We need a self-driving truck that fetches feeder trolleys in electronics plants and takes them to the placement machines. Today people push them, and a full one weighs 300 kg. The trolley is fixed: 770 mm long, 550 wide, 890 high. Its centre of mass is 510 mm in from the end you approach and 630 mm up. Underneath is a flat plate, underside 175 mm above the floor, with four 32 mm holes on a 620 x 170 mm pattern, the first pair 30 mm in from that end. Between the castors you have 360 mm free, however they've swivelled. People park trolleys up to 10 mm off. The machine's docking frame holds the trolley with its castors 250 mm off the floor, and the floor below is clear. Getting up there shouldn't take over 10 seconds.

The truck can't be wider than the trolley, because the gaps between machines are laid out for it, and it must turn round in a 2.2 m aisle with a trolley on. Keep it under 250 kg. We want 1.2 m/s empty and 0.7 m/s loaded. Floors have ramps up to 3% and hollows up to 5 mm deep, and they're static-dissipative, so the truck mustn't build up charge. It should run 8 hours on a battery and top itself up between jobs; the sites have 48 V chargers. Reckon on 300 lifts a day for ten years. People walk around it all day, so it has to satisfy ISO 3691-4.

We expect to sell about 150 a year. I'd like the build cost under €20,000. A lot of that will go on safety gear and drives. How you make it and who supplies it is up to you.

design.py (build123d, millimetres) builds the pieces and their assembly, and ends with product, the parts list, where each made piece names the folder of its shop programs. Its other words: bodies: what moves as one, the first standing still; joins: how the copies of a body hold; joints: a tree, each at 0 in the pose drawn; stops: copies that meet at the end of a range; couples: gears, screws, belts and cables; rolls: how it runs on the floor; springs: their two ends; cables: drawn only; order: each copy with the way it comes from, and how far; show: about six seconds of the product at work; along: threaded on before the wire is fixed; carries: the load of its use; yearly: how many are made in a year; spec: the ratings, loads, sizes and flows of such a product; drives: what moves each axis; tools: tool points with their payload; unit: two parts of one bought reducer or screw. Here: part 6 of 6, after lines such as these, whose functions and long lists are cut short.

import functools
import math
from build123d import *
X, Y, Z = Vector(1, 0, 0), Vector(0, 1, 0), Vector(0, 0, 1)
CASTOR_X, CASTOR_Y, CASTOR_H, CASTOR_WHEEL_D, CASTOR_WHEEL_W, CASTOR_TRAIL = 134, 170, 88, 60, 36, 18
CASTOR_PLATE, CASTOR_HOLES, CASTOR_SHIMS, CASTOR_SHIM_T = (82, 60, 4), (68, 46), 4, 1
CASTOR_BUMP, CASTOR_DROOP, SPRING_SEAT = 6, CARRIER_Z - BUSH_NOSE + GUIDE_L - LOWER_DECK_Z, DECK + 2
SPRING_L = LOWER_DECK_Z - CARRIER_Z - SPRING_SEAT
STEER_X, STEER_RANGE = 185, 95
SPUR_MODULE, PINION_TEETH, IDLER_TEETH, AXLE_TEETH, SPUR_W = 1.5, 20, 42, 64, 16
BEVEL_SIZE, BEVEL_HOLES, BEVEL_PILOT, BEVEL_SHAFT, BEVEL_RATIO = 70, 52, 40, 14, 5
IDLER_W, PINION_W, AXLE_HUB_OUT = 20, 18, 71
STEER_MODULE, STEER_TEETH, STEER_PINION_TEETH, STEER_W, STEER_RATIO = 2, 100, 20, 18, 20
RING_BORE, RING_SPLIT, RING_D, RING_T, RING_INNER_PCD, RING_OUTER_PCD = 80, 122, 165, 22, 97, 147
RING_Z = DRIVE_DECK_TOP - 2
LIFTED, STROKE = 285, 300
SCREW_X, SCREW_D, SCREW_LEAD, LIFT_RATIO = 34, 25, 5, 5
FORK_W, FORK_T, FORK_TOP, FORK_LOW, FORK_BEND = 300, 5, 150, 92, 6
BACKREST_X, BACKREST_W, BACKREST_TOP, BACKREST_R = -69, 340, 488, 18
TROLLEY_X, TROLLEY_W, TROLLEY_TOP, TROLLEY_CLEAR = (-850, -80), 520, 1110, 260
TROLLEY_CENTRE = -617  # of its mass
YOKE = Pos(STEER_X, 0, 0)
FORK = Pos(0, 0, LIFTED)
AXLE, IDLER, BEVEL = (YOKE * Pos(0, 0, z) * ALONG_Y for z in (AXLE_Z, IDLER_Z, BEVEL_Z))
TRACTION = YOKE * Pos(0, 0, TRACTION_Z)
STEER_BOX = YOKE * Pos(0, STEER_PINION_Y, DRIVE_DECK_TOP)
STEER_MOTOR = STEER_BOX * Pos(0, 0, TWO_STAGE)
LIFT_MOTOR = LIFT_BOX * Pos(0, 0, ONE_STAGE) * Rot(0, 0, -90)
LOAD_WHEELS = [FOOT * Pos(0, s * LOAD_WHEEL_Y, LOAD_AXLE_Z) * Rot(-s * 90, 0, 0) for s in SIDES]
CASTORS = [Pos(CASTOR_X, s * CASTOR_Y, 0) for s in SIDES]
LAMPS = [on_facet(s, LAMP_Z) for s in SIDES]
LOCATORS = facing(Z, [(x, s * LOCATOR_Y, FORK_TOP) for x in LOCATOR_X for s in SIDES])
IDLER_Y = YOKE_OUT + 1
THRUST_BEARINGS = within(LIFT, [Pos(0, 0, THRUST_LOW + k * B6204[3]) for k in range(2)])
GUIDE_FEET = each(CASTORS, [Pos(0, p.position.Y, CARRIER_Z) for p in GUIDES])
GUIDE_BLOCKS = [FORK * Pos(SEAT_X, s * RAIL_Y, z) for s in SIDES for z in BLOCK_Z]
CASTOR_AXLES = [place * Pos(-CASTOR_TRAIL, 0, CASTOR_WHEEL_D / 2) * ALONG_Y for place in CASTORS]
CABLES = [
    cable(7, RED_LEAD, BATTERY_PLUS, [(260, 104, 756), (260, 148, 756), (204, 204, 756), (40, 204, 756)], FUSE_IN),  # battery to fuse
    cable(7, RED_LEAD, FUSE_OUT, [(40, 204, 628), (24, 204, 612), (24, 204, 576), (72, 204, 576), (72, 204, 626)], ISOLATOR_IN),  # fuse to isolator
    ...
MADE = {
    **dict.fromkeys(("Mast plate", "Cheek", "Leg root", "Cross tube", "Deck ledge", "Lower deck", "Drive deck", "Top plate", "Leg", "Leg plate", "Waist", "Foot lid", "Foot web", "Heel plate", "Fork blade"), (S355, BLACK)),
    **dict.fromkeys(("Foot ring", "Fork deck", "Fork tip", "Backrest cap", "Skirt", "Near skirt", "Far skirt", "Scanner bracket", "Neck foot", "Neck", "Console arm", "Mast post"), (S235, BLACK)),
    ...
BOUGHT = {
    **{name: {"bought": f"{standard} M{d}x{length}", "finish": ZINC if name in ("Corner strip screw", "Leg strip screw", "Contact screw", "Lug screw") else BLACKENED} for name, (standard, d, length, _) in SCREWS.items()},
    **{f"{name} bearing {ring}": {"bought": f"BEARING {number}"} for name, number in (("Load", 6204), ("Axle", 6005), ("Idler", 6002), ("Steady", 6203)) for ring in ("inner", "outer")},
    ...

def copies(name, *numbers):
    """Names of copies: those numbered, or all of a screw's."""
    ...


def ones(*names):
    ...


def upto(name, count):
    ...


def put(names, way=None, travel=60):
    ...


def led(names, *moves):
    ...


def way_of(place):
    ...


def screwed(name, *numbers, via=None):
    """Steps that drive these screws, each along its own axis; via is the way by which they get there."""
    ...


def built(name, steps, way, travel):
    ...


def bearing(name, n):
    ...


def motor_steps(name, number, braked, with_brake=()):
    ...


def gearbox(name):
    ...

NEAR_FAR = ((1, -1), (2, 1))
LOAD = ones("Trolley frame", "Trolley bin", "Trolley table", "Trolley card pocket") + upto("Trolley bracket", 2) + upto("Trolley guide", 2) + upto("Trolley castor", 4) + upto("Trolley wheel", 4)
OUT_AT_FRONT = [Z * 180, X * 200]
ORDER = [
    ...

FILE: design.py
    # steered drive wheel
    # The steering gear goes over the bevel gearbox's input before the gearbox is screwed fast; wheel and bearing bracket go on last, and come off first
    *built("yoke", [
        put(gearbox("Bevel")), put("Traction coupling-1", Z), *screwed("Coupling screw", 1, 2), put("Plain cheek-1", -Y),
        *built("gear cheek", [put("Gear cheek-1"), put(bearing("Axle", 2), -Y), put("Idler pin-1", Y), put("Washer M6-4", -Y), *screwed("Idler screw", 2)], Y, 60),
        put(upto("Yoke dowel", 2), Z), put("Steering gear-1", Z, 90), *screwed("Yoke screw"), *screwed("Bevel box screw"),
        put("Drive axle-1", -Y, 130), led(ones("Gear key", "Pinion key"), X * 4.2, Y * 40), led("Gear key-2", -X * 4.2, Y * 40), put("Axle gear-1", Y), put("Drive pinion-1", Y),
        *built("idler", [put("Idler gear-1"), put(bearing("Idler", 1), -Y), put("Idler spacer-1", Y), put(bearing("Idler", 2), Y)], Y, 40),
        put(ones("Washer M10") + copies("Washer M6", 1, 3), Y), *screwed("Axle screw", 1), *screwed("Idler screw", 1), *screwed("Drive pinion screw"), put("Gear case-1", Y), *screwed("Gear case screw"),
        put("Wheel key-1", X), *built("drive wheel", [put("Drive hub-1"), {"put": ["Drive tyre-1"], "in_place": "poured"}], -Y, 100),
        *built("bearing bracket", [put("Bearing bracket-1"), put(bearing("Axle", 1), Y)], -Y, 30), *screwed("Bearing bracket screw"), put("Washer M10-2", -Y), *screwed("Axle screw", 2)], -Z, 330),
    *built("motor hub", [put("Motor hub-1"), put("Stop pin-1", -Y), put("Stop pin lock-1", Z, 14)], Z, 40), *screwed("Motor hub screw", via=[X * 200]),
    # The coupling's upper screw goes in with the coupling, and is tightened through the motor hub once the motor is on
    *built("traction motor", motor_steps("Traction", 1, (1, 2), ["Brake release lever"]), Z, 60), *screwed("Traction motor screw", via=OUT_AT_FRONT),
    # electrics and covers
    put("Main fuse-1", Y), *screwed("Fuse screw"), put(upto("Isolator standoff", 4), Y),
    *built("isolator", [put("Isolator plate-1"), put(ones("Isolator knob", "Charging socket"), Y), put(["Isolator switch-1", "Panel nut-3"], -Y)], Y, 60), *screwed("Isolator plate screw"),
    *built("control panel", [put("Control panel-1"), put(upto("Clinch standoff", 4), -X), put(ones("Controller", "Safety controller", "IO board"), X), *screwed("Control panel screw"), *screwed("IO board screw")], X, 130),
    *screwed("Panel screw", 5, 6, 7, 8), *built("battery tray", [put("Battery tray-1"), put(copies("Clinch nut", 5, 6), -Z)], X, 200), *screwed("Tray screw"),
    put("Slot guard-1", X, 240), *screwed("Slot guard screw"),
    *(step for n, s in NEAR_FAR for step in built(f"scanner {n}", [
        put(f"Scanner bracket-{n}"), put([f"Safety scanner-{n}", f"Scanner window-{n}"], Z), *screwed("Scanner screw", *range(4 * n - 3, 4 * n + 1))], Y * s, 100)), *screwed("Scanner bracket screw"),
    put("Near skirt-1", -Y), put("Far skirt-1", Y),
    *built("skirt", [put("Skirt-1"), put("Bumper grommet-1", X), put("Bumper-1", X, 200), *screwed("Bumper screw"),
                     *built("charger", [put("Charging block-1"), put(upto("Charging contact", 2), X), *screwed("Contact screw"), put(upto("Cable lug", 2) + ones("Dock switch"), -X), *screwed("Lug screw"),
                                        *screwed("Dock switch screw")], -X, 30), *screwed("Charging block screw"), put(upto("Charging block nut", 2), -X)], X, 240),
    *screwed("Skirt screw"), put("Battery-1", X, 200), *screwed("Battery screw"),
    put(copies("Cover standoff", 1, 2, 3), -Y), put(copies("Cover standoff", 4, 5, 6), Y),
    *built("near cover", [put("Near cover-1"), put(copies("Clinch nut", 1, 2), -way_of(LAMPS[0]))], -Y, 80),
    *built("far cover", [put("Far cover-1"), put(copies("Clinch nut", 3, 4), -way_of(LAMPS[1])), put("Speaker-1", -Y), *screwed("Speaker screw")], Y, 80),
    *screwed("Rear corner screw"), *screwed("Side cover screw"),
    *built("front cover", [put("Front cover-1"), *(put(f"{part}-{n}", way_of(LAMPS[n - 1])) for n, _ in NEAR_FAR for part in ("Lamp board", "Lamp lens")), *screwed("Lamp screw")], X, 120),
    *(put(f"Corner strip-{n}", way_of(LAMPS[n - 1])) for n, _ in NEAR_FAR), *screwed("Corner strip screw"), put("Hand hole plug-1", X),
    put(LOAD, Z, 200),
]

BODIES = {
    "frame": [],
    "yoke": ones("Gear cheek", "Plain cheek", "Bearing bracket", "Gear case", "Steering gear", "Idler pin", "Idler spacer", "Bevel gearbox case", "Slewing ring inner", "Motor hub", "Stop pin", "Stop pin lock",
                 "Traction motor stator", "Traction brake", "Brake release lever", "Encoder") + upto("Yoke dowel", 2) + upto("Axle bearing outer", 2) + upto("Idler bearing inner", 2) + upto("Brake screw", 2) + upto("Encoder screw", 2)
    + copies("Washer M6", 1, 4) + [copy for name in ("Idler screw", "Bearing bracket screw", "Bevel box screw", "Gear case screw", "Yoke screw", "Motor hub screw", "Traction motor screw") for copy in copies(name)],
    "drive wheel": ones("Drive axle", "Drive hub", "Drive tyre", "Axle gear", "Wheel key") + upto("Washer M10", 2) + copies("Axle screw") + upto("Gear key", 2) + upto("Axle bearing inner", 2),
    "idler": ones("Idler gear") + upto("Idler bearing outer", 2),
    "drive pinion": ones("Drive pinion", "Pinion key", "Drive pinion screw", "Bevel gearbox output") + ["Washer M6-3"],
    "traction rotor": ones("Traction motor rotor", "Traction coupling", "Bevel gearbox input") + copies("Coupling screw", 1, 2),
    "steering pinion": ones("Steering pinion", "Gearbox key", "Steering pinion screw", "Steering gearbox output") + ["Washer M6-2"],
    "steering rotor": ones("Steering motor rotor", "Steering gearbox input", "Input hub screw"),
    "fork": ones("Ball nut", "Nut beam", "Heel plate", "Fork deck", "Fork tip", "Fork edge", "Backrest cap", "Backrest", "Junction box", "Code reader", "Reader grommet", "Fork grommet", "Fork clamp", "Chain arm", "Chain end")
    + ["Cable clamp screw-2"] + upto("Chain end screw", 2) + upto("Guide block", 4) + upto("Carriage bar", 2) + upto("Beam shim", 2) + upto("Heel dowel", 2)
    + upto("Heel shim", 4) + upto("Ball washer", 8) + upto("Fork blade", 2) + upto("Locator", 4) + upto("Fork sensor", 3)
    + [copy for name in ("Guide block screw", "Beam screw", "Heel screw", "Fork edge screw", "Ball nut screw", "Fork sensor screw", "Locator screw", "Backrest screw", "Reader screw", "Junction box screw", "Chain arm screw") for copy in copies(name)],
    "lift screw": ones("Ball screw", "Ball screw key", "Locknut", "Lift coupling", "Lift gearbox output", "Steady bearing inner") + ["Gearbox key-2"] + upto("Thrust bearing inner", 2) + copies("Coupling screw", 3, 4),
    "lift rotor": ones("Lift motor rotor", "Lift motor key", "Lift gearbox input") + ["Input hub screw-2"],
    "trolley": LOAD,
    **{name: parts for n, hand in ((1, "right"), (2, "left")) for name, parts in (
        (f"{hand} load wheel", [f"Load hub-{n}", f"Load tyre-{n}", *copies("Load bearing outer", 2 * n - 1, 2 * n)]),
        (f"{hand} castor carrier", [f"Castor carrier-{n}", f"Castor plate-{n}", *copies("Guide bush", 2 * n - 1, 2 * n), *copies("Castor screw", *range(4 * n - 3, 4 * n + 1)),
                                    *copies("Castor shim", *range(CASTOR_SHIMS * (n - 1) + 1, CASTOR_SHIMS * n + 1))]),
        (f"{hand} castor fork", [f"Castor fork-{n}"]), (f"{hand} castor wheel", [f"Castor wheel-{n}"]))},
}


def joint(name, kind, on, moves, place, axis, **more):
    return {"name": name, "type": kind, "on": on, "moves": moves, "at": tuple(place.position), "axis": tuple(axis), **more}

JOINTS = [
    joint("steering", "hinge", "frame", "yoke", YOKE * Pos(0, 0, RING_Z + RING_T / 2), Z, range=[-STEER_RANGE, STEER_RANGE]),
    joint("traction", "hinge", "yoke", "drive wheel", AXLE, Y),
    joint("lift", "slide", "frame", "fork", GUIDE_BLOCKS[0], Z, range=[-LIFTED, STROKE - LIFTED]),
    joint("idler", "hinge", "yoke", "idler", IDLER * Pos(0, 0, IDLER_Y + IDLER_W / 2), Y),
    joint("drive pinion", "hinge", "yoke", "drive pinion", BEVEL, Y),
    joint("traction rotor", "hinge", "yoke", "traction rotor", TRACTION, Z),
    joint("steering pinion", "hinge", "frame", "steering pinion", STEER_BOX, Z),
    joint("steering rotor", "hinge", "frame", "steering rotor", STEER_MOTOR, Z),
    joint("lift screw", "hinge", "frame", "lift screw", THRUST_BEARINGS[1], Z),
    joint("lift rotor", "hinge", "frame", "lift rotor", LIFT_MOTOR, Z),
    joint("trolley", "slide", "fork", "trolley", FORK * LOCATORS[0], Z, range=[0, LIFTED - TROLLEY_CLEAR], loose=True),
    *(j for k, hand in enumerate(("right", "left")) for j in (
        joint(f"{hand} load wheel", "hinge", "frame", f"{hand} load wheel", LOAD_WHEELS[k], Y),
        joint(f"{hand} castor spring", "slide", "frame", f"{hand} castor carrier", GUIDE_FEET[2 * k], Z, range=[-CASTOR_DROOP, CASTOR_BUMP]),
        joint(f"{hand} castor swivel", "hinge", f"{hand} castor carrier", f"{hand} castor fork", CASTORS[k] * Pos(0, 0, CASTOR_H - 12), Z),
        joint(f"{hand} castor wheel", "hinge", f"{hand} castor fork", f"{hand} castor wheel", CASTOR_AXLES[k], Y))),
]


def pairs(kind, *chains):
    """Joins of one kind: the first copy of each chain with every other."""
    return [[chain[0], other, kind] for chain in chains for other in chain[1:]]


JOINS = [
    # MIG fillet welds; the leg is bevelled and butt-welded all round to its root and its plate, and so are the cross tubes to the root
    *pairs("weld", ones("Mast plate", "Leg root", "Lower deck", "Top plate") + upto("Cross tube", 2), ones("Leg root") + upto("Cross tube", 2),
           *([f"Cheek-{n}", f"Cross tube-{n}", f"Deck ledge-{n}", *ones("Mast plate", "Lower deck", "Top plate")] for n, _ in NEAR_FAR),
           ones("Leg", "Leg root", "Leg plate"), ones("Leg plate", "Waist"), ones("Foot lid", "Waist", "Foot ring") + upto("Foot web", 2), ones("Waist", "Foot ring") + upto("Foot web", 2),
           ones("Heel plate", "Backrest cap", "Fork deck") + upto("Fork blade", 2), ones("Fork deck", "Fork tip") + upto("Fork blade", 2), ones("Neck", "Neck foot", "Console arm"), ones("Mast post", "Console arm")),
    *pairs("overmould", ones("Drive tyre", "Drive hub"), *([f"Load tyre-{n}", f"Load hub-{n}"] for n, _ in NEAR_FAR)),
    *pairs("press", *([f"Load hub-{n}", *copies("Load bearing outer", 2 * n - 1, 2 * n)] for n, _ in NEAR_FAR),
           *([f"Castor carrier-{n}", *copies("Guide bush", 2 * n - 1, 2 * n)] for n, _ in NEAR_FAR),
           ones("Plain cheek", "Yoke dowel"), ones("Bearing bracket", "Axle bearing outer"), ["Gear cheek-1", "Axle bearing outer-2", "Yoke dowel-2", "Idler pin-1"], ones("Idler gear") + upto("Idler bearing outer", 2),
           ones("Motor hub", "Stop pin"), ones("Ball screw", "Steady bearing inner"), *([f"Carriage bar-{n}", f"Heel dowel-{n}"] for n, _ in NEAR_FAR), ones("Top plate") + upto("Neck dowel", 2),
           ones("Near cover") + copies("Clinch nut", 1, 2), ones("Far cover") + copies("Clinch nut", 3, 4), ones("Battery tray") + copies("Clinch nut", 5, 6),
           ones("Control panel") + upto("Clinch standoff", 4)),
    *pairs("clamp", ones("Traction coupling", "Traction motor rotor", "Bevel gearbox input"), ones("Lift coupling", "Ball screw", "Lift gearbox output"),
           ones("Lift gearbox input", "Lift motor rotor"), ones("Steering gearbox input", "Steering motor rotor")),
]

TRACTION_RATIO = BEVEL_RATIO * AXLE_TEETH / PINION_TEETH

product = {
    "name": "Single-leg trolley-lifting AMR",
    "yearly": 150,
    "pieces": {**{name: {"folder": name.lower().replace(" ", "_"), "material": material, "finish": finish} for name, (material, finish) in MADE.items()}, **BOUGHT},
    "bodies": BODIES,
    "joins": JOINS,
    "joints": JOINTS,
    "stops": [{"joint": "lift", "at": -LIFTED, "between": ones("Nut beam", "Buffer")}, {"joint": "lift", "at": STROKE - LIFTED, "between": ["Nut beam-1", "Buffer-3"]},
              *(stop for n, hand in ((1, "right"), (3, "left")) for stop in (
                  {"joint": f"{hand} castor spring", "at": -CASTOR_DROOP, "between": [f"Guide bush-{n}", f"Shoulder screw-{n}"]},
                  {"joint": f"{hand} castor spring", "at": CASTOR_BUMP, "between": [f"Guide bush-{n}", "Lower deck-1"]}))],
    "couples": [
        {"follows": "idler", "drive": "traction", "ratio": -AXLE_TEETH / IDLER_TEETH, "between": ones("Idler gear", "Axle gear")},
        {"follows": "drive pinion", "drive": "idler", "ratio": -IDLER_TEETH / PINION_TEETH, "between": ones("Drive pinion", "Idler gear")},
        {"follows": "traction rotor", "drive": "drive pinion", "ratio": BEVEL_RATIO, "between": ones("Bevel gearbox input", "Bevel gearbox output"), "unit": True},
        {"follows": "steering pinion", "drive": "steering", "ratio": -STEER_TEETH / STEER_PINION_TEETH, "between": ones("Steering pinion", "Steering gear")},
        {"follows": "steering rotor", "drive": "steering pinion", "ratio": STEER_RATIO, "between": ones("Steering gearbox input", "Steering gearbox output"), "unit": True},
        {"follows": "lift screw", "drive": "lift", "ratio": -360 / SCREW_LEAD, "between": ones("Ball screw", "Ball nut"), "unit": True},
        {"follows": "lift rotor", "drive": "lift screw", "ratio": LIFT_RATIO, "between": ones("Lift gearbox input", "Lift gearbox output"), "unit": True},
    ],
    "springs": [{"copy": f"Castor spring-{k + 1}", "from": [f"{('right', 'left')[k // 2]} castor carrier", tuple((place * Pos(0, 0, SPRING_SEAT)).position)],
                 "to": ["frame", tuple((place * Pos(0, 0, SPRING_SEAT + SPRING_L)).position)]} for k, place in enumerate(GUIDE_FEET)],
    # Motor torque times ratio times efficiency: 2.4 x 16 x 0.9, 0.64 x 100 x 0.85, and 1.27 x 5 x 0.85 on a lead of 5; peak three times that
    "drives": [{"joint": "traction", "by": ones("Traction motor stator", "Traction motor rotor"), "rated": 34, "peak": 103, "speed": 3000 * 6 / TRACTION_RATIO, "brake": True},
               {"joint": "steering", "by": ones("Steering motor stator", "Steering motor rotor"), "rated": 54, "peak": 160, "speed": 90},
               {"joint": "lift", "by": ones("Lift motor stator", "Lift motor rotor"), "rated": 6700, "peak": 20000, "speed": 50, "brake": True}],
    "tools": [{"on": "Fork deck-1", "at": [BACKREST_X - 345, 0, FORK_TOP + LIFTED], "payload_kg": 300}],
    "carries": [{"on": ["Fork deck-1"], "newtons": 2950}],
    "rolls": {"along": [1, 0, 0], "driven_by": "traction",
              "wheels": [["traction", "Drive tyre-1"], *([f"{hand} {kind} wheel", f"{piece}-{n}"] for n, hand in ((1, "right"), (2, "left")) for kind, piece in (("load", "Load tyre"), ("castor", "Castor wheel")))]},
    "cables": CABLES,
    "order": ORDER,
    "show": [{"light": True, "seconds": 0.3}, {"move": {"traction": 400}, "seconds": 1.3}, {"move": {"lift": -TROLLEY_CLEAR}, "seconds": 1.3},
             {"move": {"lift": -LIFTED, "trolley": LIFTED - TROLLEY_CLEAR}, "seconds": 0.4}, {"move": {"steering": 90}, "seconds": 0.7}, {"move": {"steering": -45}, "seconds": 0.8},
             {"move": {"steering": 0, "lift": -TROLLEY_CLEAR, "trolley": 0}, "seconds": 0.4}, {"move": {"lift": 0}, "seconds": 1.3}, {"move": {"traction": 0}, "seconds": 1.3}],
    "spec": {"grams": 220000, "volts": 48, "run_hours": 8,
             "loads": [{"on": "Fork deck-1", "newtons": 2950, "way": [0, 0, -1], "at": [BACKREST_X - 345, 0, FORK_TOP + LIFTED]},
                       {"on": "Fork deck-1", "newtons": 2950, "way": [0, 0, -1], "at": [TROLLEY_CENTRE, 0, FORK_TOP + LIFTED]},
                       {"on": "Stop button-1", "newtons": 300, "way": [0, 0, -1]}, {"on": "Console shell-1", "newtons": 300, "way": [0, 0, -1]},
                       {"joint": "traction", "newton_metres": 103}, {"joint": "steering", "newton_metres": 160}]},
}
